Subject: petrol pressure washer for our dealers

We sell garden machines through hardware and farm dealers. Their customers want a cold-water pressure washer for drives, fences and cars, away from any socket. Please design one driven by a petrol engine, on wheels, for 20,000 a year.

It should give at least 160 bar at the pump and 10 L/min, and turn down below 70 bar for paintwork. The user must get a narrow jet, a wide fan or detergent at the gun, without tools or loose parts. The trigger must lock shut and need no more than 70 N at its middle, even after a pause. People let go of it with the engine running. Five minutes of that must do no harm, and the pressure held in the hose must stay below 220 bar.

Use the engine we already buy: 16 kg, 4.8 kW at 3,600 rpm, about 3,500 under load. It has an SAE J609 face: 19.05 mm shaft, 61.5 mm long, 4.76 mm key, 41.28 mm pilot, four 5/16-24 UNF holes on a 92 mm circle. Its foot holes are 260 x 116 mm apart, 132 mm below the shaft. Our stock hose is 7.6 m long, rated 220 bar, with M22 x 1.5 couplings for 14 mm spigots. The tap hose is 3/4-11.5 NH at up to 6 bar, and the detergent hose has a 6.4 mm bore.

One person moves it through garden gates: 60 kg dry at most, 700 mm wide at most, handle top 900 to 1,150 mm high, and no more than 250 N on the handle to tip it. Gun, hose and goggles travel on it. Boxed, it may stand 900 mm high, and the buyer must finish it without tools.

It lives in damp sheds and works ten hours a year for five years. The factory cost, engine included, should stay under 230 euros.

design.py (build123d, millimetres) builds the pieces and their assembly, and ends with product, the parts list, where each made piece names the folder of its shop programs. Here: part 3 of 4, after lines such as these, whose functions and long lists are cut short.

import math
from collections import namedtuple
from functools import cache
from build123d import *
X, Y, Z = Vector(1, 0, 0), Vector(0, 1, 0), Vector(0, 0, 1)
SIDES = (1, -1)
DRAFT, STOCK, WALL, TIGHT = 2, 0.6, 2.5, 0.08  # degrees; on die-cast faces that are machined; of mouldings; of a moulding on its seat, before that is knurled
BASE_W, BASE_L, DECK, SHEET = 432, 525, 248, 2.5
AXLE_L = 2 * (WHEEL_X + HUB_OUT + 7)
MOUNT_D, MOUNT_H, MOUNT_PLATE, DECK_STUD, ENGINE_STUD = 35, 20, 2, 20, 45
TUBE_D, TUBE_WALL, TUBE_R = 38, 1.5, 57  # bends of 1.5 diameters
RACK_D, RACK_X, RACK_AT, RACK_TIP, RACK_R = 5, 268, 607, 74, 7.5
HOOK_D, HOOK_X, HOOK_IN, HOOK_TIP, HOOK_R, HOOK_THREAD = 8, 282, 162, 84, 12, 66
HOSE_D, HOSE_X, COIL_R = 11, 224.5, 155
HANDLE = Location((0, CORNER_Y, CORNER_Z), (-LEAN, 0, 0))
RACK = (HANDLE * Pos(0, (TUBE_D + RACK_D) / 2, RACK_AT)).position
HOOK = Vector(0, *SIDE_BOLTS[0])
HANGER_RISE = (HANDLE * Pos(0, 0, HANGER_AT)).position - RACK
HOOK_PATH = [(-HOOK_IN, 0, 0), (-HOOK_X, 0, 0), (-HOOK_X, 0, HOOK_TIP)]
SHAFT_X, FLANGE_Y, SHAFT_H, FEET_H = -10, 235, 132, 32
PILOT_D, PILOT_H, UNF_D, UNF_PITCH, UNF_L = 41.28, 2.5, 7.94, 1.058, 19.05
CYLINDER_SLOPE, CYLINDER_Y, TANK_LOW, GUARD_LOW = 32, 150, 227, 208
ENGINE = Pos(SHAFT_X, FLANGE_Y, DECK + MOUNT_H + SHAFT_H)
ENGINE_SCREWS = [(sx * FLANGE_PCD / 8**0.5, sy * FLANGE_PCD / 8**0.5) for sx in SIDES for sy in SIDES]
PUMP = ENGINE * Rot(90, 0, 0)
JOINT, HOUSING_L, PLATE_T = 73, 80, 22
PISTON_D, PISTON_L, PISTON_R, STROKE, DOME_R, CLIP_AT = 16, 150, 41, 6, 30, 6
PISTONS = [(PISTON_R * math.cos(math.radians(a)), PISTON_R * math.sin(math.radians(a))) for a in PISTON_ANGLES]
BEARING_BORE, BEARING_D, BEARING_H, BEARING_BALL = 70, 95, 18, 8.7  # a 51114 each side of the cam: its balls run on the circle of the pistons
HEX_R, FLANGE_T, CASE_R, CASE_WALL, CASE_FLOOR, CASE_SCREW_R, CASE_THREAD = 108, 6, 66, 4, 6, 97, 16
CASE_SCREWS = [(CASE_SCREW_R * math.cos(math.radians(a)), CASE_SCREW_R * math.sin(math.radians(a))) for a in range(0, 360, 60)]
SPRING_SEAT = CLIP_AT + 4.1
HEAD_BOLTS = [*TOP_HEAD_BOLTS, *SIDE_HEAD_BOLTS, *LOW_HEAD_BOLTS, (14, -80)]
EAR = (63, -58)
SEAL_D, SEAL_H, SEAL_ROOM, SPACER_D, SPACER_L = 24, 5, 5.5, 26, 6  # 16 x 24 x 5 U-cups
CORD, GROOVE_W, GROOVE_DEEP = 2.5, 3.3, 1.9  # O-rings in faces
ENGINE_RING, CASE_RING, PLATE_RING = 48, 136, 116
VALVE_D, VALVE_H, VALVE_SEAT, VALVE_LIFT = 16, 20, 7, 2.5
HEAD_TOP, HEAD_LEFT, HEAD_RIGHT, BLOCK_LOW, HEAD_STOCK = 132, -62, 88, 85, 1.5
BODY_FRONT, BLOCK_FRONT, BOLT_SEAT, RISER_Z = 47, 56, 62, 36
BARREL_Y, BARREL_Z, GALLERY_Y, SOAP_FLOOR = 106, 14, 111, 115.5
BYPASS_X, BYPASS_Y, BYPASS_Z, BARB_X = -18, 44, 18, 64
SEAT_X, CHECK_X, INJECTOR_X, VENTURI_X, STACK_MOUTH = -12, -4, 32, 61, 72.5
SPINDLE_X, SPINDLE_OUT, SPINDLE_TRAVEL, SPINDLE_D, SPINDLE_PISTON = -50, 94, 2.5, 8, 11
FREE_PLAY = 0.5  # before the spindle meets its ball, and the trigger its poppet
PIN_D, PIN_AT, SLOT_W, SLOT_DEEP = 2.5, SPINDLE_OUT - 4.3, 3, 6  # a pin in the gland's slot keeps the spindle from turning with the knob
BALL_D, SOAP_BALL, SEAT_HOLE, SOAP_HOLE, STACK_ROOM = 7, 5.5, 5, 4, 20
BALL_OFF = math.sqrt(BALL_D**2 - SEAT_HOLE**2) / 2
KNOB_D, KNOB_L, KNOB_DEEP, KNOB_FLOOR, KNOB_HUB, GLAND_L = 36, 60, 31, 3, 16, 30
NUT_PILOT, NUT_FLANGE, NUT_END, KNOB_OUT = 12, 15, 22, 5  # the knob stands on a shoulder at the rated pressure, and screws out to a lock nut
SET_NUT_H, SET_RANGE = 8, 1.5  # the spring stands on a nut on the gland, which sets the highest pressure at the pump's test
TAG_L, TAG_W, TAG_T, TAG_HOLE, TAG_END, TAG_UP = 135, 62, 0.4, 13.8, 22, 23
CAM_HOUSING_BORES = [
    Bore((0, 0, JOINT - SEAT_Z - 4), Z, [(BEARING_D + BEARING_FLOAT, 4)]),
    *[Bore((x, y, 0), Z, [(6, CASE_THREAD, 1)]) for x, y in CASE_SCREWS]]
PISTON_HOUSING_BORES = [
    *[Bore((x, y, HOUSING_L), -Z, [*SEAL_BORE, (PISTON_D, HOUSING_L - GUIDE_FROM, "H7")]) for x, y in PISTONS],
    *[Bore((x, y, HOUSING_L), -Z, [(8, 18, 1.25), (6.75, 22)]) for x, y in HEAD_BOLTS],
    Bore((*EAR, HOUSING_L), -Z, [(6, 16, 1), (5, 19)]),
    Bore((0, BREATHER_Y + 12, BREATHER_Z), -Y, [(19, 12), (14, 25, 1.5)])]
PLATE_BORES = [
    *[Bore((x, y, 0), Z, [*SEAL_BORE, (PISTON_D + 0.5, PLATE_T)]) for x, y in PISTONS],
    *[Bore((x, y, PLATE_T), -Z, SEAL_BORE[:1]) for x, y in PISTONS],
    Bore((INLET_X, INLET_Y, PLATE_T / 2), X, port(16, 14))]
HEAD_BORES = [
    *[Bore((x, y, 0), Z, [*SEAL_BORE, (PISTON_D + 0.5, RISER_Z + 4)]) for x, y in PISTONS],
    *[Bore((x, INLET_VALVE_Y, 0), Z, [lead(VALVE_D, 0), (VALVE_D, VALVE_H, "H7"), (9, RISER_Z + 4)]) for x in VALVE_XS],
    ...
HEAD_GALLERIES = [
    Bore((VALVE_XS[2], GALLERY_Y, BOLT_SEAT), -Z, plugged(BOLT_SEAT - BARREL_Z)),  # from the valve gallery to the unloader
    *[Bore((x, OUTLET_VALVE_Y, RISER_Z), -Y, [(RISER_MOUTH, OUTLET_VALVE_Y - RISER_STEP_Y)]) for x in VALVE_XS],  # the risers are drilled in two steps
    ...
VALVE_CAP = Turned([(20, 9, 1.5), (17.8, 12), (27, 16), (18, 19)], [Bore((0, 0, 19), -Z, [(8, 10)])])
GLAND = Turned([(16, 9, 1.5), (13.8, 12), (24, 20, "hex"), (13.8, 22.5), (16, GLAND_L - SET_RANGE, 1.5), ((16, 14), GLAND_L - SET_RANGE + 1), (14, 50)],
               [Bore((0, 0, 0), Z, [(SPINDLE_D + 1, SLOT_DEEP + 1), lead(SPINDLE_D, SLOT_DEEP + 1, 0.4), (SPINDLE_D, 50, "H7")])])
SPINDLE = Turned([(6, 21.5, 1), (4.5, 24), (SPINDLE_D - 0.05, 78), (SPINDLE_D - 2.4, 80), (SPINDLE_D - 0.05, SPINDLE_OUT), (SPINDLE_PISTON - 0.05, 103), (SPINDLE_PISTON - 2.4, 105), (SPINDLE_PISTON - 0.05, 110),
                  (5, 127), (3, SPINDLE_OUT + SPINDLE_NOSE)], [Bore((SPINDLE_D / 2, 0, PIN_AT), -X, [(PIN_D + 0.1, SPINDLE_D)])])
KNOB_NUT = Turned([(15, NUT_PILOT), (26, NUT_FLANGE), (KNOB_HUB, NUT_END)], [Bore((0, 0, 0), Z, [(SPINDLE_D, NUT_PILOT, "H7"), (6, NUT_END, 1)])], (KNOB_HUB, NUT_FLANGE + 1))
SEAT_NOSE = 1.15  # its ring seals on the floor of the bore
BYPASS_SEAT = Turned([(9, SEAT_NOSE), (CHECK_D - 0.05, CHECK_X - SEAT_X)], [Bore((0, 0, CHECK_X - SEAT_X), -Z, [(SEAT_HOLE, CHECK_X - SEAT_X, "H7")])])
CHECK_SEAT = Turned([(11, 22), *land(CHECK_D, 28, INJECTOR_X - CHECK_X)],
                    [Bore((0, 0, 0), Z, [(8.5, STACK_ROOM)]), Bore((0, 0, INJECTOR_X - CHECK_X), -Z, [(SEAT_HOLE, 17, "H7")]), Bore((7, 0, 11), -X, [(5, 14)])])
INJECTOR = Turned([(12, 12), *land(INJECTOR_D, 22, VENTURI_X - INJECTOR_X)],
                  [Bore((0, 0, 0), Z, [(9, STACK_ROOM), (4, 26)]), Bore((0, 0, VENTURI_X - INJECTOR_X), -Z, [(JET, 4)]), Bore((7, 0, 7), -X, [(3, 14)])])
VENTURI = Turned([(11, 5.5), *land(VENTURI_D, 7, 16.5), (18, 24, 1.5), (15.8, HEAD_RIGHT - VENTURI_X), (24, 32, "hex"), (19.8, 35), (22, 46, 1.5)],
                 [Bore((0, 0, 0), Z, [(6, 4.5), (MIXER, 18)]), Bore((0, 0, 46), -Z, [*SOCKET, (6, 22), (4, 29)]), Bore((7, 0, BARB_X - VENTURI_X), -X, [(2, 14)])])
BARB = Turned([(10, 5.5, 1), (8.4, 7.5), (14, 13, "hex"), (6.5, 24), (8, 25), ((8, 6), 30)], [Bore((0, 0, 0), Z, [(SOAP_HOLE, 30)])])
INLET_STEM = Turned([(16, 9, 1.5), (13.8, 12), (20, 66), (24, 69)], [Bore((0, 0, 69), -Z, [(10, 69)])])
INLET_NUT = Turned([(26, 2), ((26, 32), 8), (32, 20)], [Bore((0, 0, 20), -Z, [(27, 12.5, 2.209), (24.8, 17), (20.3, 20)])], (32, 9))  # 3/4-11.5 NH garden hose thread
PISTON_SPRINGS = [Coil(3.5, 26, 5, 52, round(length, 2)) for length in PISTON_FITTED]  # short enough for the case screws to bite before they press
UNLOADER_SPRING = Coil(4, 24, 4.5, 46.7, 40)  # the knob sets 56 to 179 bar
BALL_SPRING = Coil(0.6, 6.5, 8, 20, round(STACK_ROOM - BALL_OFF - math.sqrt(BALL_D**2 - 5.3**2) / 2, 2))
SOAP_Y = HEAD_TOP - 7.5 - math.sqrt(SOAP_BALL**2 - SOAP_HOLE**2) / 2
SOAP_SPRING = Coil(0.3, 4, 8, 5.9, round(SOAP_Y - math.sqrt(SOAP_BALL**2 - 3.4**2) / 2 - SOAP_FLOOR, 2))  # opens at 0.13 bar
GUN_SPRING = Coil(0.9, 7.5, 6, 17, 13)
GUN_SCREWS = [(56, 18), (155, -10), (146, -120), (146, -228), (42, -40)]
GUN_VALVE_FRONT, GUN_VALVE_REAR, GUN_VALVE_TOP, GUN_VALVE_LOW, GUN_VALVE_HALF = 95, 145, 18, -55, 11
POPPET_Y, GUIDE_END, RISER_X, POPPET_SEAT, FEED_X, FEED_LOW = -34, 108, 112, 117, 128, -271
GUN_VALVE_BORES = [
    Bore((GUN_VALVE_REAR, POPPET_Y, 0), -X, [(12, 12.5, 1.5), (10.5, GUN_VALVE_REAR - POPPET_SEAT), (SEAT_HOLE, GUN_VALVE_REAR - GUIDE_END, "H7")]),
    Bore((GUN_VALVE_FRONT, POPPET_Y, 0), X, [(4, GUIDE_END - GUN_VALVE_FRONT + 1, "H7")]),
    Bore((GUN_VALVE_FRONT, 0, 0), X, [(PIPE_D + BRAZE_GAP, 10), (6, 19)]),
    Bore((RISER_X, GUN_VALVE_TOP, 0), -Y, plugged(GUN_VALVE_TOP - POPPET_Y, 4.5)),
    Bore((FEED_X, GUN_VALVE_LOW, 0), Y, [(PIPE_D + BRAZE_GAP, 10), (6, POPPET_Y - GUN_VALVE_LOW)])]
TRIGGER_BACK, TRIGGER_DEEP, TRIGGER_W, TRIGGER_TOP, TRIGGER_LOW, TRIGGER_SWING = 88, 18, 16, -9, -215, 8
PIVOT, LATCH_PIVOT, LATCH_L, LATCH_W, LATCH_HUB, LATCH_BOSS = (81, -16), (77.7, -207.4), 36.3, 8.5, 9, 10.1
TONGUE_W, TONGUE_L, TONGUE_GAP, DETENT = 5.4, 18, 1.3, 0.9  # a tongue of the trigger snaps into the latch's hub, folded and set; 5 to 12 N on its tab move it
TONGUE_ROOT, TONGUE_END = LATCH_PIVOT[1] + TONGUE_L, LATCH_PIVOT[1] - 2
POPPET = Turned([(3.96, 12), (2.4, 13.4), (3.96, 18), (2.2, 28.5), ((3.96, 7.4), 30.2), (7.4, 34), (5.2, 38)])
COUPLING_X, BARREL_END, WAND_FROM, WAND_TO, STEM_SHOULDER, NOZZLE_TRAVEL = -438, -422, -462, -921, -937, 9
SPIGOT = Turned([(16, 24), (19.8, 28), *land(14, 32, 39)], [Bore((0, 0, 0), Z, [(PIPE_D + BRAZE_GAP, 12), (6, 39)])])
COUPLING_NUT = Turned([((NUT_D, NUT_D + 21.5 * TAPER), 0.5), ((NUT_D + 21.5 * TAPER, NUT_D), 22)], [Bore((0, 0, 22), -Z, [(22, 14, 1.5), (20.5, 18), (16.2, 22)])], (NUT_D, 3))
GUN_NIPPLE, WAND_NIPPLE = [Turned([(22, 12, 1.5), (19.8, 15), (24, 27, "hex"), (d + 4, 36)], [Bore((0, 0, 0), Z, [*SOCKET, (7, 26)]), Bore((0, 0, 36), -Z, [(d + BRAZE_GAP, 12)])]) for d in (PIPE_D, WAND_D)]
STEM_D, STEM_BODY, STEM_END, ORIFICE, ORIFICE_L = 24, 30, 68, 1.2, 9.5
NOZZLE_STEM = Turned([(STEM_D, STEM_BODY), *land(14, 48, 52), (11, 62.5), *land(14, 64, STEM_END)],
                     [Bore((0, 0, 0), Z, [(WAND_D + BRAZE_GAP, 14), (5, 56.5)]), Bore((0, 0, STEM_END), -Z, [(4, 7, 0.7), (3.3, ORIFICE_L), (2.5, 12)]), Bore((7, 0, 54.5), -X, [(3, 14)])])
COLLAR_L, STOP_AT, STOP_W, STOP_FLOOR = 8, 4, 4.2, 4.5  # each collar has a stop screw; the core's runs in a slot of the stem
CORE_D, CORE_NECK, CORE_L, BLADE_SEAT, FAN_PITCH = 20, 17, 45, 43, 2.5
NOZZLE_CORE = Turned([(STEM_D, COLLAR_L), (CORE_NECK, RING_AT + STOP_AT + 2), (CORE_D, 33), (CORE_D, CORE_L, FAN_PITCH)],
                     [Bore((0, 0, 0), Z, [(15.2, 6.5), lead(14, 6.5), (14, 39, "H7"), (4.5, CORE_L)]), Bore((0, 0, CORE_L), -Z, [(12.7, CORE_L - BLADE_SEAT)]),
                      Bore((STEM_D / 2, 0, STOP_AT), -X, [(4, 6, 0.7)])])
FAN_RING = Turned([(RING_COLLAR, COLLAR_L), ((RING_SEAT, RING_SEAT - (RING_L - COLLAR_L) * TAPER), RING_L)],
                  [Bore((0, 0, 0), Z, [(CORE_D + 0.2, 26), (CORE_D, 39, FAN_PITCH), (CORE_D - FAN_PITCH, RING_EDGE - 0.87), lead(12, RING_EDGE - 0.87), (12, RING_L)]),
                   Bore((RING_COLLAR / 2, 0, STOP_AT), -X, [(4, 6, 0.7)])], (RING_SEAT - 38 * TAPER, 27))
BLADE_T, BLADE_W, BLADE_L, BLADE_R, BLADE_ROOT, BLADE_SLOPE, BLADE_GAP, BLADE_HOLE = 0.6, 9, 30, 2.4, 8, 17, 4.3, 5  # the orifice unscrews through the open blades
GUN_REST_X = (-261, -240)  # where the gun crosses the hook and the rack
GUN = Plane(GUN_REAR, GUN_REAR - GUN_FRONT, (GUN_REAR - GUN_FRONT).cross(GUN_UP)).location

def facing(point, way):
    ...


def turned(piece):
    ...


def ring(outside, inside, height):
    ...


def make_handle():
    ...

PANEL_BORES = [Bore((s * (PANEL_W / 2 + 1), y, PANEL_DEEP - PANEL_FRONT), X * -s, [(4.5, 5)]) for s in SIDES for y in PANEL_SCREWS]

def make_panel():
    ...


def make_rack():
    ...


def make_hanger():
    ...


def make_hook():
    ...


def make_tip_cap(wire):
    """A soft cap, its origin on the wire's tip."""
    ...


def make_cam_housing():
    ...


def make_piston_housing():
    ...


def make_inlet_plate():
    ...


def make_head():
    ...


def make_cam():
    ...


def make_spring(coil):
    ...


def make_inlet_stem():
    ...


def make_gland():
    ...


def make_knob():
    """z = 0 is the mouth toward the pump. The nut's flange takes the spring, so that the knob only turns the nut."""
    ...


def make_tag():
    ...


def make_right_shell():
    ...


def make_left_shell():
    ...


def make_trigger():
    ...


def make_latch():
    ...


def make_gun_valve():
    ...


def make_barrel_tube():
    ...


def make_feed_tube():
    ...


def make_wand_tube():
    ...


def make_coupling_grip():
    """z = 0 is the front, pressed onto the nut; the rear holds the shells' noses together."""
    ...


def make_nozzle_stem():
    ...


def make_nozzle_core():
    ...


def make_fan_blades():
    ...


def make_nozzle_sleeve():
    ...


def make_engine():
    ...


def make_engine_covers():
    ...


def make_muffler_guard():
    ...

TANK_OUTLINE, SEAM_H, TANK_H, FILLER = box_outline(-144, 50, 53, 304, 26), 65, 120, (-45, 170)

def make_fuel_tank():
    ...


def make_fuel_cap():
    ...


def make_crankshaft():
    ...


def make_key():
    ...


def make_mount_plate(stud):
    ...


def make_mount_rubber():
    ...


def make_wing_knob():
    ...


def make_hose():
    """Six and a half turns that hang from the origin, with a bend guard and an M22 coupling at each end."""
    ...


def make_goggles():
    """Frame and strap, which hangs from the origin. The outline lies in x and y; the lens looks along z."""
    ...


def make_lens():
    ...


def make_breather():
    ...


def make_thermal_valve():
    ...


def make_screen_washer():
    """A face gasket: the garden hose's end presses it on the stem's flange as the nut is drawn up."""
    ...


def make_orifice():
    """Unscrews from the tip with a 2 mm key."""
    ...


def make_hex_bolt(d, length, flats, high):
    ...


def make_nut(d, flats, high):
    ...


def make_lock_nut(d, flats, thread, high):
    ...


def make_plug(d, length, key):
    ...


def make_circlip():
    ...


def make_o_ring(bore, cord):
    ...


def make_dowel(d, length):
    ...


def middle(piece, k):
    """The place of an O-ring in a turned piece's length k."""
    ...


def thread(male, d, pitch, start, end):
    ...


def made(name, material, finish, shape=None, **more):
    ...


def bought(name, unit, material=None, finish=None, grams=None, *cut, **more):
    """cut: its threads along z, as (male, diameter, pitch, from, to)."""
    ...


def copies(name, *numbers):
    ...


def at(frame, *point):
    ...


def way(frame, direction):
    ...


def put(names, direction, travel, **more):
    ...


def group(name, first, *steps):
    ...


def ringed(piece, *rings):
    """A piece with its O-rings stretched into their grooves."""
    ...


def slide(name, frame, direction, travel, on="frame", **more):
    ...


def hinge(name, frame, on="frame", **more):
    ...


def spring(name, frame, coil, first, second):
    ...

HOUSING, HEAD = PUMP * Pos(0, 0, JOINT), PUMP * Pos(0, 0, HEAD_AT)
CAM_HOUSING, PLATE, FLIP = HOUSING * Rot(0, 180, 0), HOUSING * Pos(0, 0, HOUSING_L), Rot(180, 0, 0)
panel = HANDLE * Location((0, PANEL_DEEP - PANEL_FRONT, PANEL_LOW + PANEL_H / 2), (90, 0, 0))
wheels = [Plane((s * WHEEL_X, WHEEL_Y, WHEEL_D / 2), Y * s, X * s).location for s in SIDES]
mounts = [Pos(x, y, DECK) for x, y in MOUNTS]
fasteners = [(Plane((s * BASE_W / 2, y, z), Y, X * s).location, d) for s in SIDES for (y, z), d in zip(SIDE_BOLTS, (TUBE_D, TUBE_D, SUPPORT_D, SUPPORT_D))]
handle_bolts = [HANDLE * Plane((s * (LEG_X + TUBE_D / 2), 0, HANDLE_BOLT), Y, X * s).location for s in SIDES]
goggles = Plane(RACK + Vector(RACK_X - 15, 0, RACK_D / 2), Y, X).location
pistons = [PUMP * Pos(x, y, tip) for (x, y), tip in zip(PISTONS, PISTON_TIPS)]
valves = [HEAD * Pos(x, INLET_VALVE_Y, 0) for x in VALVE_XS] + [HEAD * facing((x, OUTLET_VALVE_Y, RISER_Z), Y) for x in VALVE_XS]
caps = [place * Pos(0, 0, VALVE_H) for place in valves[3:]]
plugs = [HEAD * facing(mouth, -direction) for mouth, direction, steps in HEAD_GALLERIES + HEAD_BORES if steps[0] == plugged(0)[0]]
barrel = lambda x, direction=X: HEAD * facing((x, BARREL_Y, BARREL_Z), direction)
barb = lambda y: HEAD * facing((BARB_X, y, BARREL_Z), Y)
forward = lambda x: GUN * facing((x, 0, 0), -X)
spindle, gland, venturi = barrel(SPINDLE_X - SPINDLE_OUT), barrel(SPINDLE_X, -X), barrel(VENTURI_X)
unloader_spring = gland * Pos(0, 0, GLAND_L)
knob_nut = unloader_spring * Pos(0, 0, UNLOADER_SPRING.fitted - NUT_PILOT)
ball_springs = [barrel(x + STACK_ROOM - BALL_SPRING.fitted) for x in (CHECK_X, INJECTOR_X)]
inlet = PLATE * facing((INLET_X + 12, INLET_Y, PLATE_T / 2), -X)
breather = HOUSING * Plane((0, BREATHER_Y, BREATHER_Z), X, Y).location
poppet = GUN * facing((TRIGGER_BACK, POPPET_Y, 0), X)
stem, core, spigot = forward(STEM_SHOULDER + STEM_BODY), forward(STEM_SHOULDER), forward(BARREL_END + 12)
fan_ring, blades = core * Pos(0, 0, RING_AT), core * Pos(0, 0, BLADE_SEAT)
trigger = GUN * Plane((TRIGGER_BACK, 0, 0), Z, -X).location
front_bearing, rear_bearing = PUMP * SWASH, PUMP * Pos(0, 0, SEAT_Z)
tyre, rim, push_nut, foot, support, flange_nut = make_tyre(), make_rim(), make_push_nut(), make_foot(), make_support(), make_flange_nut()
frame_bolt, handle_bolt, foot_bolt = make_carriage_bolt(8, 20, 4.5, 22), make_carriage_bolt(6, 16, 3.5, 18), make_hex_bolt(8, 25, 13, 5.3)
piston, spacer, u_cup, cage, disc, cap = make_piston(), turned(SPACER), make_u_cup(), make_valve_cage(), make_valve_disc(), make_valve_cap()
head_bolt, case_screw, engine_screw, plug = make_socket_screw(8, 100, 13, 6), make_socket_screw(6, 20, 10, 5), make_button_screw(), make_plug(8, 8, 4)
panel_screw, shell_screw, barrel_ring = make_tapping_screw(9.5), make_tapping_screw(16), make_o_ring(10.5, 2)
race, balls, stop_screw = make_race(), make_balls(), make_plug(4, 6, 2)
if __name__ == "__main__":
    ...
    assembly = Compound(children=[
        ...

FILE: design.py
        *[place * Pos(0, 0, -SHEET - d) * FLIP * flange_nut for place, d in fasteners],  # Frame nut
        fasteners[4][0] * flange_nut,  # Frame nut
        Pos(HOOK) * make_hook(),  # Gun hook
        Pos(HOOK + Vector(HOOK_PATH[-1])) * make_tip_cap(HOOK_D),  # Hook cap
        HANDLE * make_handle(),  # Handle
        *[place * handle_bolt for place in handle_bolts],  # Handle bolt
        *[place * Pos(0, 0, -TUBE_D) * FLIP * make_wing_knob() for place in handle_bolts],  # Wing knob
        panel * make_panel(),  # Panel
        *[panel * facing(Vector(mouth) + inward * (WALL + 1.04), inward) * panel_screw for mouth, inward, _ in PANEL_BORES],  # Panel screw
        Pos(RACK) * make_rack(),  # Rack
        Plane(RACK + HANGER_RISE, X, HANGER_RISE).location * make_hanger(),  # Rack hanger
        *[Pos(RACK + Vector(s * RACK_X, 0, RACK_TIP)) * make_tip_cap(RACK_D) for s in SIDES],  # Rack cap
        Pos(RACK + Vector(HOSE_X, 0, (RACK_D + HOSE_D) / 2)) * make_hose(),  # Pressure hose
        goggles * make_goggles(),  # Goggles
        goggles * make_lens(),  # Goggle lens

        *[place * make_mount_plate(DECK_STUD) for place in mounts],  # Mount foot
        *[place * make_mount_rubber() for place in mounts],  # Mount rubber
        *[place * Pos(0, 0, MOUNT_H) * FLIP * make_mount_plate(ENGINE_STUD) for place in mounts],  # Mount top
        *[place * Pos(0, 0, -SHEET) * FLIP * flange_nut for place in mounts],  # Mount nut
        *[place * Pos(0, 0, MOUNT_H + FEET_H) * flange_nut for place in mounts],  # Mount nut
        ENGINE * make_engine(),  # Engine
        ENGINE * make_engine_covers(),  # Engine covers
        ENGINE * make_muffler_guard(),  # Muffler guard
        ENGINE * make_fuel_tank(),  # Fuel tank
        ENGINE * Pos(*FILLER, TANK_LOW + TANK_H) * make_fuel_cap(),  # Fuel cap
        PUMP * make_crankshaft(),  # Crankshaft
        PUMP * make_key(),  # Key

        CAM_HOUSING * make_cam_housing(),  # Cam housing
        PUMP * Pos(0, 0, GROOVE_DEEP / 2) * make_o_ring(ENGINE_RING, CORD),  # Engine ring
        *[PUMP * Pos(x, y, CASE_FLOOR) * ring(14, 8.7, 1) for x, y in ENGINE_SCREWS],  # Sealing washer
        *[PUMP * Pos(x, y, CASE_FLOOR + 1) * engine_screw for x, y in ENGINE_SCREWS],  # Engine screw
        rear_bearing * race,  # Rear bearing seat washer
        rear_bearing * Pos(0, 0, BEARING_H) * FLIP * balls,  # Rear bearing cam washer
        PUMP * make_cam(),  # Cam
        front_bearing * balls,  # Front bearing cam washer
        front_bearing * Pos(0, 0, BEARING_H) * FLIP * race,  # Front bearing wobble washer
        CAM_HOUSING * Pos(0, 0, GROOVE_DEEP / 2) * make_o_ring(CASE_RING, CORD),  # Case ring
        HOUSING * make_piston_housing(),  # Piston housing
        *[HOUSING * Pos(x, y, FLANGE_T) * case_screw for x, y in CASE_SCREWS],  # Case screw
        breather * make_breather(),  # Breather
        breather * Pos(0, 0, TAG_UP) * make_tag(),  # Breather tag
        *[place * piston for place in pistons],  # Piston

        *[place * Pos(0, 0, CLIP_AT + 0.1) * make_circlip() for place in pistons],  # Circlip
        *[place * Pos(0, 0, CLIP_AT + 1.1) * ring(30, 17, 3) for place in pistons],  # Spring washer
        *[place * Pos(0, 0, SPRING_SEAT) * make_spring(PISTON_SPRINGS[0]) for place in pistons[:2]],  # Upper piston spring
        pistons[2] * Pos(0, 0, SPRING_SEAT) * make_spring(PISTON_SPRINGS[2]),  # Lower piston spring
        *[PLATE * Pos(x, y, -SPACER_L / 2) * FLIP * u_cup for x, y in PISTONS],  # Oil seal
        *[frame * Pos(x, y, -SPACER_L / 2) * spacer for frame in (PLATE, HEAD) for x, y in PISTONS],  # Seal spacer
        *[frame * Pos(x, y, SPACER_L / 2) * u_cup for frame in (PLATE, HEAD) for x, y in PISTONS],  # Water seal
        PLATE * make_inlet_plate(),  # Inlet plate
        PLATE * Pos(*EAR, PLATE_T) * make_hex_bolt(6, 35, 10, 4),  # Plate screw
        HEAD * Pos(0, 0, -GROOVE_DEEP / 2) * make_o_ring(PLATE_RING, CORD),  # Plate ring
        inlet * make_inlet_stem(),  # Inlet stem
        inlet * Pos(0, 0, 62.9) * turned(INLET_NUT),  # Inlet nut
        inlet * Pos(0, 0, 69) * make_screen_washer(),  # Screen washer
        *[place * middle(GLAND, 1) * make_o_ring(13.5, 2) for place in (inlet, gland)],  # Port ring
        HEAD * make_head(),  # Head
        *[HEAD * Pos(x, y, BOLT_SEAT) * ring(16, 8.4, 1.6) for x, y in HEAD_BOLTS],  # Head washer
        *[HEAD * Pos(x, y, BOLT_SEAT + 1.6) * head_bolt for x, y in HEAD_BOLTS],  # Head bolt
        *[place * cage for place in valves],  # Valve cage
        *[place * disc for place in valves],  # Valve disc
        *[place * Pos(0, 0, 3.15) * make_o_ring(12.5, 2) for place in valves],  # Valve ring
        *[place * cap for place in caps],  # Valve cap
        *[place * middle(VALVE_CAP, 1) * make_o_ring(17.5, 2) for place in caps],  # Cap ring
        *[place * plug for place in plugs],  # Gallery plug
        GUN * facing((RISER_X, GUN_VALVE_TOP, 0), Y) * plug,  # Gallery plug
        HEAD * facing((HEAD_LEFT + 5, BYPASS_Y, BYPASS_Z), -X) * make_thermal_valve(),  # Thermal relief valve
        gland * make_gland(),  # Unloader gland
        unloader_spring * Pos(0, 0, -SET_NUT_H) * make_nut(16, 24, SET_NUT_H),  # Setting nut
        spindle * turned(SPINDLE),  # Unloader spindle
        spindle * middle(SPINDLE, 3) * make_o_ring(5.5, 1.5),  # Stem ring
        spindle * middle(SPINDLE, 6) * make_o_ring(8.5, 1.5),  # Spindle ring
        spindle * facing((-6, 0, PIN_AT), X) * make_dowel(PIN_D, 12),  # Spindle pin
        unloader_spring * make_spring(UNLOADER_SPRING),  # Unloader spring
        knob_nut * turned(KNOB_NUT),  # Knob nut
        knob_nut * Pos(0, 0, NUT_FLANGE - KNOB_DEEP) * make_knob(),  # Pressure knob
        knob_nut * Pos(0, 0, NUT_END + KNOB_OUT) * make_lock_nut(6, 10, 5.2, 7),  # Spindle nut
        barrel(SEAT_X) * turned(BYPASS_SEAT),  # Bypass seat
        barrel(SEAT_X + SEAT_NOSE / 2) * make_o_ring(9, 1.5),  # Seat ring
        barrel(CHECK_X) * turned(CHECK_SEAT),  # Check seat
        barrel(CHECK_X) * middle(CHECK_SEAT, 2) * make_o_ring(9.5, 2),  # Check ring
        *[barrel(x + BALL_OFF) * Sphere(BALL_D / 2) for x in (CHECK_X, INJECTOR_X)],  # Valve ball
        *[place * make_spring(BALL_SPRING) for place in ball_springs],  # Ball spring
        barrel(INJECTOR_X) * turned(INJECTOR),  # Injector
        venturi * turned(VENTURI),  # Outlet venturi
        venturi * middle(VENTURI, 2) * make_o_ring(11.5, 2),  # Venturi ring
        *[place * barrel_ring for place in (barrel(INJECTOR_X) * middle(INJECTOR, 2), spigot * middle(SPIGOT, 3), stem * middle(NOZZLE_STEM, 2), stem * middle(NOZZLE_STEM, 6))],  # Barrel ring
        barb(HEAD_TOP - 7.5) * turned(BARB),  # Detergent barb
        barb(HEAD_TOP - 7.5) * middle(BARB, 1) * make_o_ring(8, 1.5),  # Barb ring
        barb(SOAP_Y) * Sphere(SOAP_BALL / 2),  # Detergent ball
        barb(SOAP_FLOOR) * make_spring(SOAP_SPRING),  # Detergent spring

        GUN * make_right_shell(),  # Right gun shell
        GUN * make_left_shell(),  # Left gun shell
        *[GUN * Pos(x, y, -4) * FLIP * shell_screw for x, y in GUN_SCREWS],  # Shell screw
        GUN * make_gun_valve(),  # Gun valve body
        poppet * turned(POPPET),  # Gun poppet
        poppet * middle(POPPET, 1) * make_o_ring(2.2, 1),  # Poppet ring
        poppet * Pos(0, 0, 34) * make_spring(GUN_SPRING),  # Gun spring
        GUN * facing((GUN_VALVE_REAR, POPPET_Y, 0), X) * make_plug(12, 10, 6),  # Gun plug
        trigger * make_trigger(),  # Trigger
        GUN * Pos(*PIVOT, -15) * make_dowel(4, 30),  # Trigger pin
        GUN * Pos(*LATCH_PIVOT) * make_latch(),  # Safety latch
        GUN * Pos(*LATCH_PIVOT, -TRIGGER_W / 2) * make_dowel(3, TRIGGER_W),  # Latch pin
        GUN * facing((BARREL_END, 0, 0), X) * make_barrel_tube(),  # Barrel tube
        GUN * facing((FEED_X, FEED_LOW, 0), Y) * make_feed_tube(),  # Feed tube
        GUN * facing((FEED_X, FEED_LOW - 24, 0), Y) * turned(GUN_NIPPLE),  # Gun nipple
        spigot * turned(SPIGOT),  # Spigot
        forward(COUPLING_X + 8) * turned(COUPLING_NUT),  # Coupling nut
        forward(COUPLING_X - 14) * FLIP * make_coupling_grip(),  # Coupling grip
        forward(COUPLING_X) * turned(WAND_NIPPLE),  # Wand nipple
        forward(WAND_FROM) * make_wand_tube(),  # Wand tube
        stem * make_nozzle_stem(),  # Nozzle stem
        stem * Pos(0, 0, STEM_END) * make_orifice(),  # Orifice
        core * make_nozzle_core(),  # Nozzle core
        *[place * facing((tip + 6.2, 0, STOP_AT), X) * stop_screw for place, tip in ((core, STOP_FLOOR), (fan_ring, CORE_NECK / 2))],  # Nozzle stop screw
        blades * make_fan_blades(),  # Fan blades
        fan_ring * turned(FAN_RING),  # Fan ring
        fan_ring * Pos(0, 0, COLLAR_L) * make_nozzle_sleeve(),  # Nozzle sleeve
    ])

    BRASS, STAINLESS, NYLON, BLACK = ("brass C360", "brass"), ("stainless steel 303", "stainless steel"), ("PA6-GF30", "black plastic"), ("mild steel S235", "black paint")
    ZINC, SPRING, STAINLESS_304, CASTING = ("zinc steel", "zinc steel"), ("spring steel", "steel"), ("stainless steel 304", "stainless steel"), ("aluminium A380", "aluminium")
    RACE, NITRILE, STAINLESS_316, HARD = ("bearing steel 100Cr6", "ground steel"), ("rubber NBR", "black rubber"), ("stainless steel 316", "stainless steel"), ("stainless steel 420", "ground steel")
    MOTOR, WHEEL, MOUNT = "petrol engine 206 cc, 4.8 kW at 3600 rpm, shaft 19.05 mm", "wheel 10 x 3 in, steel rim, plain bore 5/8 in", "rubber buffer mount 35 x 20 M8, studs 20 and 45 mm"
    THRUST, VALVE = "axial ball bearing 70 x 95 x 18, series 511", "check valve cartridge 16 x 20, spring loaded, 250 bar"
    FLANGE_NUT = "serrated flange nut M8, class 8, zinc plated, DIN 6923"
    THREE, SIX, FRONT, ALONG, ACROSS, GUN_UPWARD = (1, 2, 3), range(1, 7), -Y, Vector(way(GUN, X)), Vector(way(GUN, Z)), Vector(way(GUN, Y))

    product = {
        "name": "Petrol high pressure washer",
        "yearly": 20000,
        "pieces": {
            **made("Base", "structural steel S355", "red paint"), **made("Foot", "rubber NR", "black rubber"), **made("Axle", "mild steel S235", "zinc steel"),
            **made("Bumper", *BLACK), **made("Handle support", *BLACK), **made("Handle", *BLACK), **made("Panel", "ASA", "dark grey plastic"),
            **made("Rack", "structural steel S355", "black paint"), **made("Rack hanger", *BLACK), **made("Bumper sleeve", "mild steel S235", "zinc steel"), **made("Support sleeve", "mild steel S235", "zinc steel"),
            **made("Gun hook", "structural steel S355", "zinc steel", threads=[thread(True, 8, 1.25, HOOK_PATH[0], (-HOOK_IN - HOOK_THREAD, 0, 0))]),
            **made("Cam housing", *CASTING, CAM_HOUSING_BORES), **made("Piston housing", *CASTING, PISTON_HOUSING_BORES), **made("Inlet plate", *CASTING, PLATE_BORES),
            **made("Cam", "steel C45", "blackened steel"), **made("Piston", *HARD), **made("Seal spacer", *BRASS),
            **made("Upper piston spring", *SPRING), **made("Lower piston spring", *SPRING), **made("Breather tag", "card", "white"),
            **made("Head", "aluminium 6061-T6", "aluminium", HEAD_BORES + HEAD_GALLERIES), **made("Valve cap", *BRASS, VALVE_CAP), **made("Inlet stem", *BRASS, INLET_STEM), **made("Inlet nut", *BRASS, INLET_NUT),
            **made("Unloader gland", *BRASS, GLAND), **made("Unloader spindle", *HARD, SPINDLE), **made("Unloader spring", *STAINLESS_304), **made("Knob nut", *BRASS, KNOB_NUT), **made("Pressure knob", *NYLON),
            **made("Bypass seat", *STAINLESS), **made("Check seat", *BRASS), **made("Ball spring", *STAINLESS_304), **made("Injector", *BRASS), **made("Outlet venturi", *BRASS, VENTURI),
            **made("Detergent barb", *BRASS, BARB), **made("Detergent spring", *STAINLESS_304),
            **made("Right gun shell", "PA6-GF30", "grey plastic"), **made("Left gun shell", "PA6-GF30", "grey plastic"), **made("Trigger", "PA6-GF30", "red plastic"), **made("Safety latch", *NYLON),
            **made("Gun valve body", "brass CW617N", "brass", GUN_VALVE_BORES), **made("Gun poppet", *STAINLESS), **made("Gun spring", *STAINLESS_304),
            **made("Barrel tube", *STAINLESS_304), **made("Feed tube", *STAINLESS_304), **made("Wand tube", *STAINLESS_304),
            **made("Gun nipple", *BRASS, GUN_NIPPLE), **made("Wand nipple", *BRASS, WAND_NIPPLE), **made("Spigot", *BRASS), **made("Coupling nut", *BRASS, COUPLING_NUT),
            **made("Coupling grip", "PP", "black plastic"), **made("Nozzle stem", *BRASS, NOZZLE_STEM), **made("Nozzle core", *BRASS, NOZZLE_CORE), **made("Nozzle sleeve", "PP", "black plastic"),
            **made("Fan ring", *BRASS, FAN_RING), **made("Fan blades", "stainless spring steel 301", "stainless steel", flexible=True),

            **bought("Engine", MOTOR, "cast aluminium", "aluminium", 11500, threads=[thread(False, UNF_D, UNF_PITCH, (x, 0, z), (x, 18, z)) for x, z in ENGINE_SCREWS]),
            **bought("Engine covers", MOTOR, "pressed steel", "black paint", 2100), **bought("Muffler guard", MOTOR, "pressed steel", "dark grey paint", 1200),
            **bought("Fuel tank", MOTOR, "HDPE", "black plastic", 700), **bought("Fuel cap", MOTOR, "HDPE", "red plastic", 40), **bought("Crankshaft", MOTOR, "forged steel", "steel", 250),
            **bought("Key", "square key 3/16 in x 30 mm", "steel C45", "steel", 5),
            **bought("Rim", WHEEL, "mild steel S235", "grey paint", 800), **bought("Tyre", WHEEL, "rubber", "black rubber", 1000),
            **bought("Push nut", "capped push nut 5/8 in", "spring steel", "zinc steel", 7), **bought("Tube plug", "ribbed end plug for tube dia. 38 x 1.5", "LDPE", "black plastic", 5),
            **bought("Mount foot", MOUNT, *ZINC, 22, (True, 8, 1.25, 0, -DECK_STUD)), **bought("Mount top", MOUNT, *ZINC, 32, (True, 8, 1.25, 0, -ENGINE_STUD)), **bought("Mount rubber", MOUNT, "rubber NR", "black rubber", 18),
            **bought("Frame bolt", "carriage bolt M8 x 50, DIN 603, class 4.6, zinc plated", *ZINC, 23, (True, 8, 1.25, -50, -28)),
            **bought("Handle bolt", "carriage bolt M6 x 50, DIN 603, class 4.6, zinc plated", *ZINC, 13, (True, 6, 1, -50, -32)),
            **bought("Frame nut", FLANGE_NUT, *ZINC, 8, (False, 8, 1.25, 0, 8)), **bought("Mount nut", FLANGE_NUT, *ZINC, 8, (False, 8, 1.25, 0, 8)),
            **bought("Wing knob", "three-wing knob M6, steel insert", *NYLON, 15, (False, 6, 1, 0, 16)),
            **bought("Hook cap", "vinyl end cap 8 x 30", "soft vinyl rubber", "black rubber", 1), **bought("Rack cap", "vinyl end cap 5 x 30", "soft vinyl rubber", "black rubber", 1),
            **bought("Pressure hose", "pressure hose 1/4 in x 25 ft, 220 bar, two M22 couplings", "braided rubber", "black rubber", 1100),
            **bought("Goggles", "safety goggles", "TPE", "grey plastic", 60), **bought("Goggle lens", "safety goggles", "PC", "clear", 25),
            **bought("Rear bearing seat washer", THRUST, *RACE, 130), **bought("Rear bearing cam washer", THRUST, *RACE, 215),
            **bought("Front bearing cam washer", THRUST, *RACE, 215), **bought("Front bearing wobble washer", THRUST, *RACE, 130),
            **bought("Engine screw", "button head socket screw 5/16-24 UNF x 3/4 in with locking patch", "alloy steel", "blackened steel", 9, (True, UNF_D, UNF_PITCH, 0, -UNF_L)),
            **bought("Sealing washer", "bonded seal M8, 8.7 x 14 x 1, nitrile, 400 bar", *ZINC, 0.5), **bought("Circlip", "shaft circlip DIN 471 16 x 1, groove 15.2 x 1.1", *SPRING, 1, flexible=True),
            **bought("Oil seal", "U-cup rod seal 16 x 24 x 5, NBR", *NITRILE, 1), **bought("Water seal", "U-cup plunger seal 16 x 24 x 5, fabric-reinforced NBR, 250 bar", *NITRILE, 1),
            **bought("Valve cage", VALVE, *STAINLESS_304, 8), **bought("Valve disc", VALVE, *STAINLESS_304, 1),
            **bought("Breather", "oil breather, M14x1.5 taper thread", "PA6", "black plastic", 12, (True, 14, 1.5, 0, -9)),
            **bought("Thermal relief valve", "thermal relief valve 62 C, M14x1.5 taper thread", "brass", "brass", 50, (True, 14, 1.5, 0, -11)),
            **bought("Gallery plug", "taper screw plug DIN906 M8x1, brass, hexagon socket 4, coated with sealant", "brass", "brass", 3, (True, 8, 1, 0, -8)),
            **bought("Gun plug", "taper screw plug DIN906 M12x1.5, brass, hexagon socket 6, coated with sealant", "brass", "brass", 7, (True, 12, 1.5, 0, -10)),
            **bought("Screen washer", "garden hose washer 3/4 in with filter screen", *NITRILE, 2),
            **bought("Orifice", f"nozzle insert {ORIFICE} mm, solid jet, M4, hexagon socket 2", "stainless steel 420", "stainless steel", 0.6, (True, 4, 0.7, 0, -5.5)),
            **bought("Foot washer", "large washer ISO 7093 M8, 8.4 x 24 x 2", *ZINC, 6),
            **{name: {"bought": size} for name, size in {
                "Foot bolt": "ISO4017 M8x25", "Lock nut": "ISO7040 M8", "Panel screw": "TAPPING 4.2x9.5", "Shell screw": "TAPPING 4.2x16",
                "Head washer": "ISO7089 M8", "Spring washer": "ISO7089 M16", "Spindle nut": "ISO7040 M6", "Trigger pin": "ISO2338 4x30"}.items()},
            **{name: {"bought": f"{size} with locking patch"} for name, size in {
                "Case screw": "ISO4762 M6x20", "Plate screw": "ISO4017 M6x35", "Head bolt": "ISO4762 M8x100"}.items()},
            **bought("Valve ball", f"hardened stainless steel ball {BALL_D} mm", *HARD, 1.4), **bought("Detergent ball", f"stainless steel ball {SOAP_BALL} mm", *STAINLESS_316, 0.7),
            **bought("Setting nut", "ISO4035 M16x1.5 with locking patch", *STAINLESS_316),
            **bought("Nozzle stop screw", "ISO4026 M4x6 with locking patch", *STAINLESS_316), **bought("Spindle pin", f"ISO2338 {PIN_D}x12", *STAINLESS_316), **bought("Latch pin", "grooved pin ISO 8740 3 x 16", *STAINLESS, 1),
            **{name: {"bought": f"ORING {size}", "material": "rubber NBR"} for name, size in {
                "Engine ring": f"{ENGINE_RING}x{CORD}", "Case ring": f"{CASE_RING}x{CORD}", "Plate ring": f"{PLATE_RING}x{CORD}", "Port ring": "13.5x2", "Valve ring": "12.5x2", "Cap ring": "17.5x2",
                "Barrel ring": "10.5x2", "Seat ring": "9x1.5", "Check ring": "9.5x2", "Venturi ring": "11.5x2",
                "Stem ring": "5.5x1.5", "Spindle ring": "8.5x1.5", "Barb ring": "8x1.5", "Poppet ring": "2.2x1"}.items()},
        },
        "bodies": {
            "frame": ["Base-1"], "right wheel": ["Rim-1", "Tyre-1"], "left wheel": ["Rim-2", "Tyre-2"],
            "shaft": ["Crankshaft-1", "Key-1", "Cam-1", "Rear bearing cam washer-1", "Front bearing cam washer-1"],
            "wobble washer": ["Front bearing wobble washer-1"],
            **{f"piston {k}": [f"Piston-{k}", f"Circlip-{k}", f"Spring washer-{k}"] for k in THREE}, **{f"valve {k}": [f"Valve disc-{k}"] for k in SIX},
            "unloader": ["Unloader spindle-1", "Stem ring-1", "Spindle ring-1", "Spindle pin-1", "Spindle nut-1"], "knob": ["Pressure knob-1", "Knob nut-1"],
            "bypass ball": ["Valve ball-1"], "check ball": ["Valve ball-2"], "detergent ball": ["Detergent ball-1"], "swivel": ["Inlet nut-1", "Screen washer-1"],
            "trigger": ["Trigger-1", "Latch pin-1"], "latch": ["Safety latch-1"], "poppet": ["Gun poppet-1", "Poppet ring-1"],
            "hose": ["Pressure hose-1"], "goggles": ["Goggles-1", "Goggle lens-1"],
            "gun": [*[f"{name}-1" for name in ("Right gun shell", "Left gun shell", "Gun valve body", "Gun spring", "Gun plug", "Trigger pin", "Barrel tube", "Feed tube", "Gun nipple", "Spigot", "Coupling nut", "Coupling grip",
                                               "Wand nipple", "Wand tube", "Nozzle stem", "Orifice")], *copies("Shell screw", 1, 2, 3, 4, 5), *copies("Barrel ring", 2, 3, 4), "Gallery plug-7"],
            "nozzle": ["Nozzle core-1", "Nozzle stop screw-1", "Fan blades-1"], "fan": ["Fan ring-1", "Nozzle stop screw-2", "Nozzle sleeve-1"],
        },
        "joins": [
            ["Rack hanger-1", "Rack-1", "weld"], ["Rack hanger-1", "Handle-1", "weld"], ["Rack-1", "Handle-1", "weld"],
            *[[a, b, "press"] for a, b in [("Push nut-1", "Axle-1"), ("Push nut-2", "Axle-1"), ("Hook cap-1", "Gun hook-1"), ("Rack cap-1", "Rack-1"), ("Rack cap-2", "Rack-1"), ("Breather tag-1", "Breather-1"),
                                           ("Tube plug-1", "Bumper-1"), ("Tube plug-2", "Bumper-1"),
                                           ("Rear bearing cam washer-1", "Cam-1"), ("Front bearing cam washer-1", "Cam-1"), ("Knob nut-1", "Pressure knob-1"), ("Screen washer-1", "Inlet nut-1"),
                                           ("Latch pin-1", "Trigger-1"), ("Coupling grip-1", "Coupling nut-1"), ("Nozzle sleeve-1", "Fan ring-1")]],
            *[[a, b, "solder"] for a, b in [("Barrel tube-1", "Gun valve body-1"), ("Feed tube-1", "Gun valve body-1"), ("Gun nipple-1", "Feed tube-1"), ("Spigot-1", "Barrel tube-1"),
                                           ("Wand nipple-1", "Wand tube-1"), ("Nozzle stem-1", "Wand tube-1")]],  # silver brazed by torch
            *[[f"Valve ring-{k}", other, "press"] for k in THREE for other in (f"Valve cage-{k}", "Head-1")],  # their rings grip the inlet valves until the inlet plate's posts hold them
        ],
        "joints": [
            hinge("right wheel", wheels[0]), hinge("left wheel", wheels[1]), hinge("shaft", PUMP), hinge("wobble washer", front_bearing, "shaft"), hinge("swivel", inlet),
            *[slide(f"piston {k}", place, Z, [-STROKE / 2 * (1 + y / PISTON_R), STROKE / 2 * (1 - y / PISTON_R)]) for k, place, (x, y) in zip(THREE, pistons, PISTONS)],
            *[slide(f"valve {k}", place, Z, [0, VALVE_LIFT], holds_by="load") for k, place in zip(SIX, valves)],
            slide("unloader", spindle, Z, [0, SPINDLE_TRAVEL], holds_by="load"), slide("bypass ball", spindle, Z, [0, SPINDLE_TRAVEL - FREE_PLAY]),
            slide("check ball", venturi, Z, [0, 3], holds_by="load"), slide("detergent ball", barb(SOAP_Y), -Z, [0, 1], holds_by="load"),
            {**hinge("knob", knob_nut * FLIP, "unloader", range=[-360 * KNOB_OUT, 0], holds_by=["Unloader spring-1", "Knob nut-1"]), "type": "screw", "pitch": 1},
            *[slide(name, Pos(RACK + X * x), Z, [0, 90], loose=True) for name, x in (("gun", GUN_REST_X[1]), ("hose", HOSE_X), ("goggles", RACK_X - 12))],
            hinge("trigger", GUN * Pos(*PIVOT), "gun", range=[0, TRIGGER_SWING], holds_by="hand"), hinge("latch", GUN * Pos(*LATCH_PIVOT), "trigger", range=[-90, 0], holds_by=["Trigger-1", "Safety latch-1"]),  # swung out, it props the trigger against the grip
            slide("poppet", poppet, Z, [0, 2.3], "gun"),
            slide("nozzle", core, Z, [0, NOZZLE_TRAVEL], "gun", holds_by=["Barrel ring-3", "Nozzle core-1"]),
            hinge("fan", fan_ring * FLIP, "nozzle", type="screw", pitch=FAN_PITCH, range=[0, 360], holds_by=["Fan blades-1", "Fan ring-1"]),
        ],
        "limbs": [
            *[{"name": f"blade {k}", "of": "Fan blades-1", "box": [[min(s, s * BLADE_W), -BLADE_W, BLADE_R], [max(s, s * BLADE_W), BLADE_W, BLADE_L + 1]],
               "at": at(blades, s * (BLADE_ROOT - 1), 0, BLADE_R), "axis": way(blades, Y * -s), "range": [0, 4.3]} for k, s in zip((1, 2), SIDES)],
            {"name": "tongue", "of": "Trigger-1", "box": [[-(TONGUE_W + TONGUE_GAP) / 2, TONGUE_END - TONGUE_GAP / 2, 13], [(TONGUE_W + TONGUE_GAP) / 2, TONGUE_ROOT, TRIGGER_DEEP + 1]],
             "at": at(trigger, 0, TONGUE_ROOT, TRIGGER_DEEP - WALL / 2), "axis": way(trigger, -X), "range": [0, 3]},
        ],
        "followers": [
            *[{"joint": f"piston {k}", "between": [f"Piston-{k}", "Front bearing wobble washer-1"], "toward": -1} for k in THREE],
            {"joint": "bypass ball", "between": ["Valve ball-1", "Unloader spindle-1"], "toward": -1}, {"joint": "poppet", "between": ["Gun poppet-1", "Trigger-1"], "toward": -1},
            *[{"joint": f"blade {k}", "between": [f"blade {k}", "Fan ring-1"], "toward": -1} for k in (1, 2)], {"joint": "tongue", "between": ["tongue", "Safety latch-1"], "toward": -1},
        ],
        "stops": [
            {"joint": "unloader", "at": 0, "between": ["Unloader spindle-1", "Unloader gland-1"]}, {"joint": "unloader", "at": SPINDLE_TRAVEL, "between": ["Unloader spindle-1", "Head-1"]},
            {"joint": "nozzle", "at": 0, "between": ["Nozzle core-1", "Nozzle stem-1"]}, {"joint": "nozzle", "at": NOZZLE_TRAVEL, "between": ["Nozzle stop screw-1", "Nozzle stem-1"]},
            {"joint": "fan", "at": 0, "between": ["Nozzle stop screw-2", "Nozzle core-1"]}, {"joint": "fan", "at": 360, "between": ["Fan ring-1", "Nozzle core-1"]},
            {"joint": "knob", "at": 0, "between": ["Knob nut-1", "Unloader spindle-1"]}, {"joint": "knob", "at": -360 * KNOB_OUT, "between": ["Knob nut-1", "Spindle nut-1"]},
            {"joint": "trigger", "at": TRIGGER_SWING, "between": ["Trigger-1", "Right gun shell-1"]},
        ],
        "springs": [
            *[spring(name, place * Pos(0, 0, SPRING_SEAT), coil, f"piston {k}", "frame") for k, name, place, coil in zip(THREE, [*copies("Upper piston spring", 1, 2), "Lower piston spring-1"], pistons, PISTON_SPRINGS)],
            spring("Unloader spring-1", unloader_spring, UNLOADER_SPRING, "frame", "knob"),
            spring("Ball spring-1", ball_springs[0], BALL_SPRING, "bypass ball", "frame"), spring("Ball spring-2", ball_springs[1], BALL_SPRING, "check ball", "frame"),
            spring("Detergent spring-1", barb(SOAP_FLOOR), SOAP_SPRING, "frame", "detergent ball"), spring("Gun spring-1", poppet * Pos(0, 0, 34), GUN_SPRING, "poppet", "gun"),
        ],
        "order": [
            {"put": ["Base-1"]},
            put(copies("Foot", 1, 2), -Z, 30), put(copies("Foot washer", 1, 2), -Z, 30), put(copies("Foot bolt", 1, 2), -Z, 50), put(copies("Lock nut", 1, 2), Z, 25),
            *[step for k in (1, 2) for step in (group(f"support {k}", f"Handle support-{k}", put(copies("Support sleeve", 2 * k - 1, 2 * k), X, 40)), put(f"@support {k}", Y, 130))],
            put(copies("Frame bolt", 3, 4), X, 60), put(copies("Frame bolt", 6, 7), -X, 60),
            put(copies("Frame nut", 3, 4), -X, 25), put(copies("Frame nut", 7, 8), X, 25), put("Axle-1", X, AXLE_L),
            *[step for k, s in zip((1, 2), SIDES) for step in (put([f"Rim-{k}", f"Tyre-{k}"], X * s, 90), put(f"Push nut-{k}", X * s, 30))],
            *[put([f"Mount foot-{k}", f"Mount rubber-{k}", f"Mount top-{k}"], Z, 30) for k in (1, 2, 3, 4)], put(copies("Mount nut", 1, 2, 3, 4), -Z, 20),
            *[group(f"piston {k}", f"Piston-{k}", put(f"Circlip-{k}", -FRONT, 20), put(f"Spring washer-{k}", FRONT, 150)) for k in THREE],
            group("piston housing", "Piston housing-1", put([*copies("Upper piston spring", 1, 2), "Lower piston spring-1"], -FRONT, 60), *[put(f"@piston {k}", -FRONT, 150) for k in THREE],
                  put(copies("Oil seal", *THREE), FRONT, 70)),  # the seals grip the pistons
            ringed("Bypass seat-1", "Seat ring-1"), ringed("Check seat-1", "Check ring-1"), ringed("Injector-1", "Barrel ring-1"), ringed("Outlet venturi-1", "Venturi ring-1"), ringed("Detergent barb-1", "Barb ring-1"),
            ringed("Unloader spindle-1", "Stem ring-1", "Spindle ring-1"), ringed("Unloader gland-1", "Port ring-2"), *[ringed(f"Valve cap-{k}", f"Cap ring-{k}") for k in THREE],
            *[{"group": f"valve {k}", "steps": [{"put": [f"Valve cage-{k}", f"Valve disc-{k}"]}, {"put": [f"Valve ring-{k}"], "in_place": "opened"}]} for k in SIX],
            group("unloader", "@Unloader spindle-1", put("Spindle pin-1", way(spindle, X), 15), put("@Unloader gland-1", -X, 100)), group("knob", "Pressure knob-1", put("Knob nut-1", X, 45)),
            group("head", "Head-1", put("Gallery plug-1", FRONT, 20), put(copies("Gallery plug", 2, 3, 4), Z, 20), put(copies("Gallery plug", 5, 6), -X, 20), put("Thermal relief valve-1", -X, 40),
                  put(copies("Water seal", 4, 5, 6), -FRONT, 20), *[put(f"@valve {k}", -FRONT if k < 4 else Z, 40) for k in SIX], *[put(f"@Valve cap-{k}", Z, 30) for k in THREE],
                  put("@Bypass seat-1", X, 110), put("Valve ball-1", X, 110), put("Ball spring-1", X, 110), put("@Check seat-1", X, 110), put("Valve ball-2", X, 80), put("Ball spring-2", X, 80),
                  put("@Injector-1", X, 60), put("@Outlet venturi-1", X, 40), put("Detergent spring-1", Z, 30), put("Detergent ball-1", Z, 30), put("@Detergent barb-1", Z, 20),
                  put("@unloader", -X, 70), put("Setting nut-1", -X, 70), put("Unloader spring-1", -X, 70), put("@knob", -X, 60), put("Spindle nut-1", -X, 25)),
            group("inlet", "Inlet stem-1", put("Inlet nut-1", X, 100), put("Screen washer-1", -X, 30), {"put": ["Port ring-1"], "in_place": "opened"}),
            group("cam", "Cam-1", put("Front bearing cam washer-1", way(front_bearing, Z), 60), put("Rear bearing cam washer-1", -FRONT, 40)),  # pressed on the bench, so that no force goes through the balls
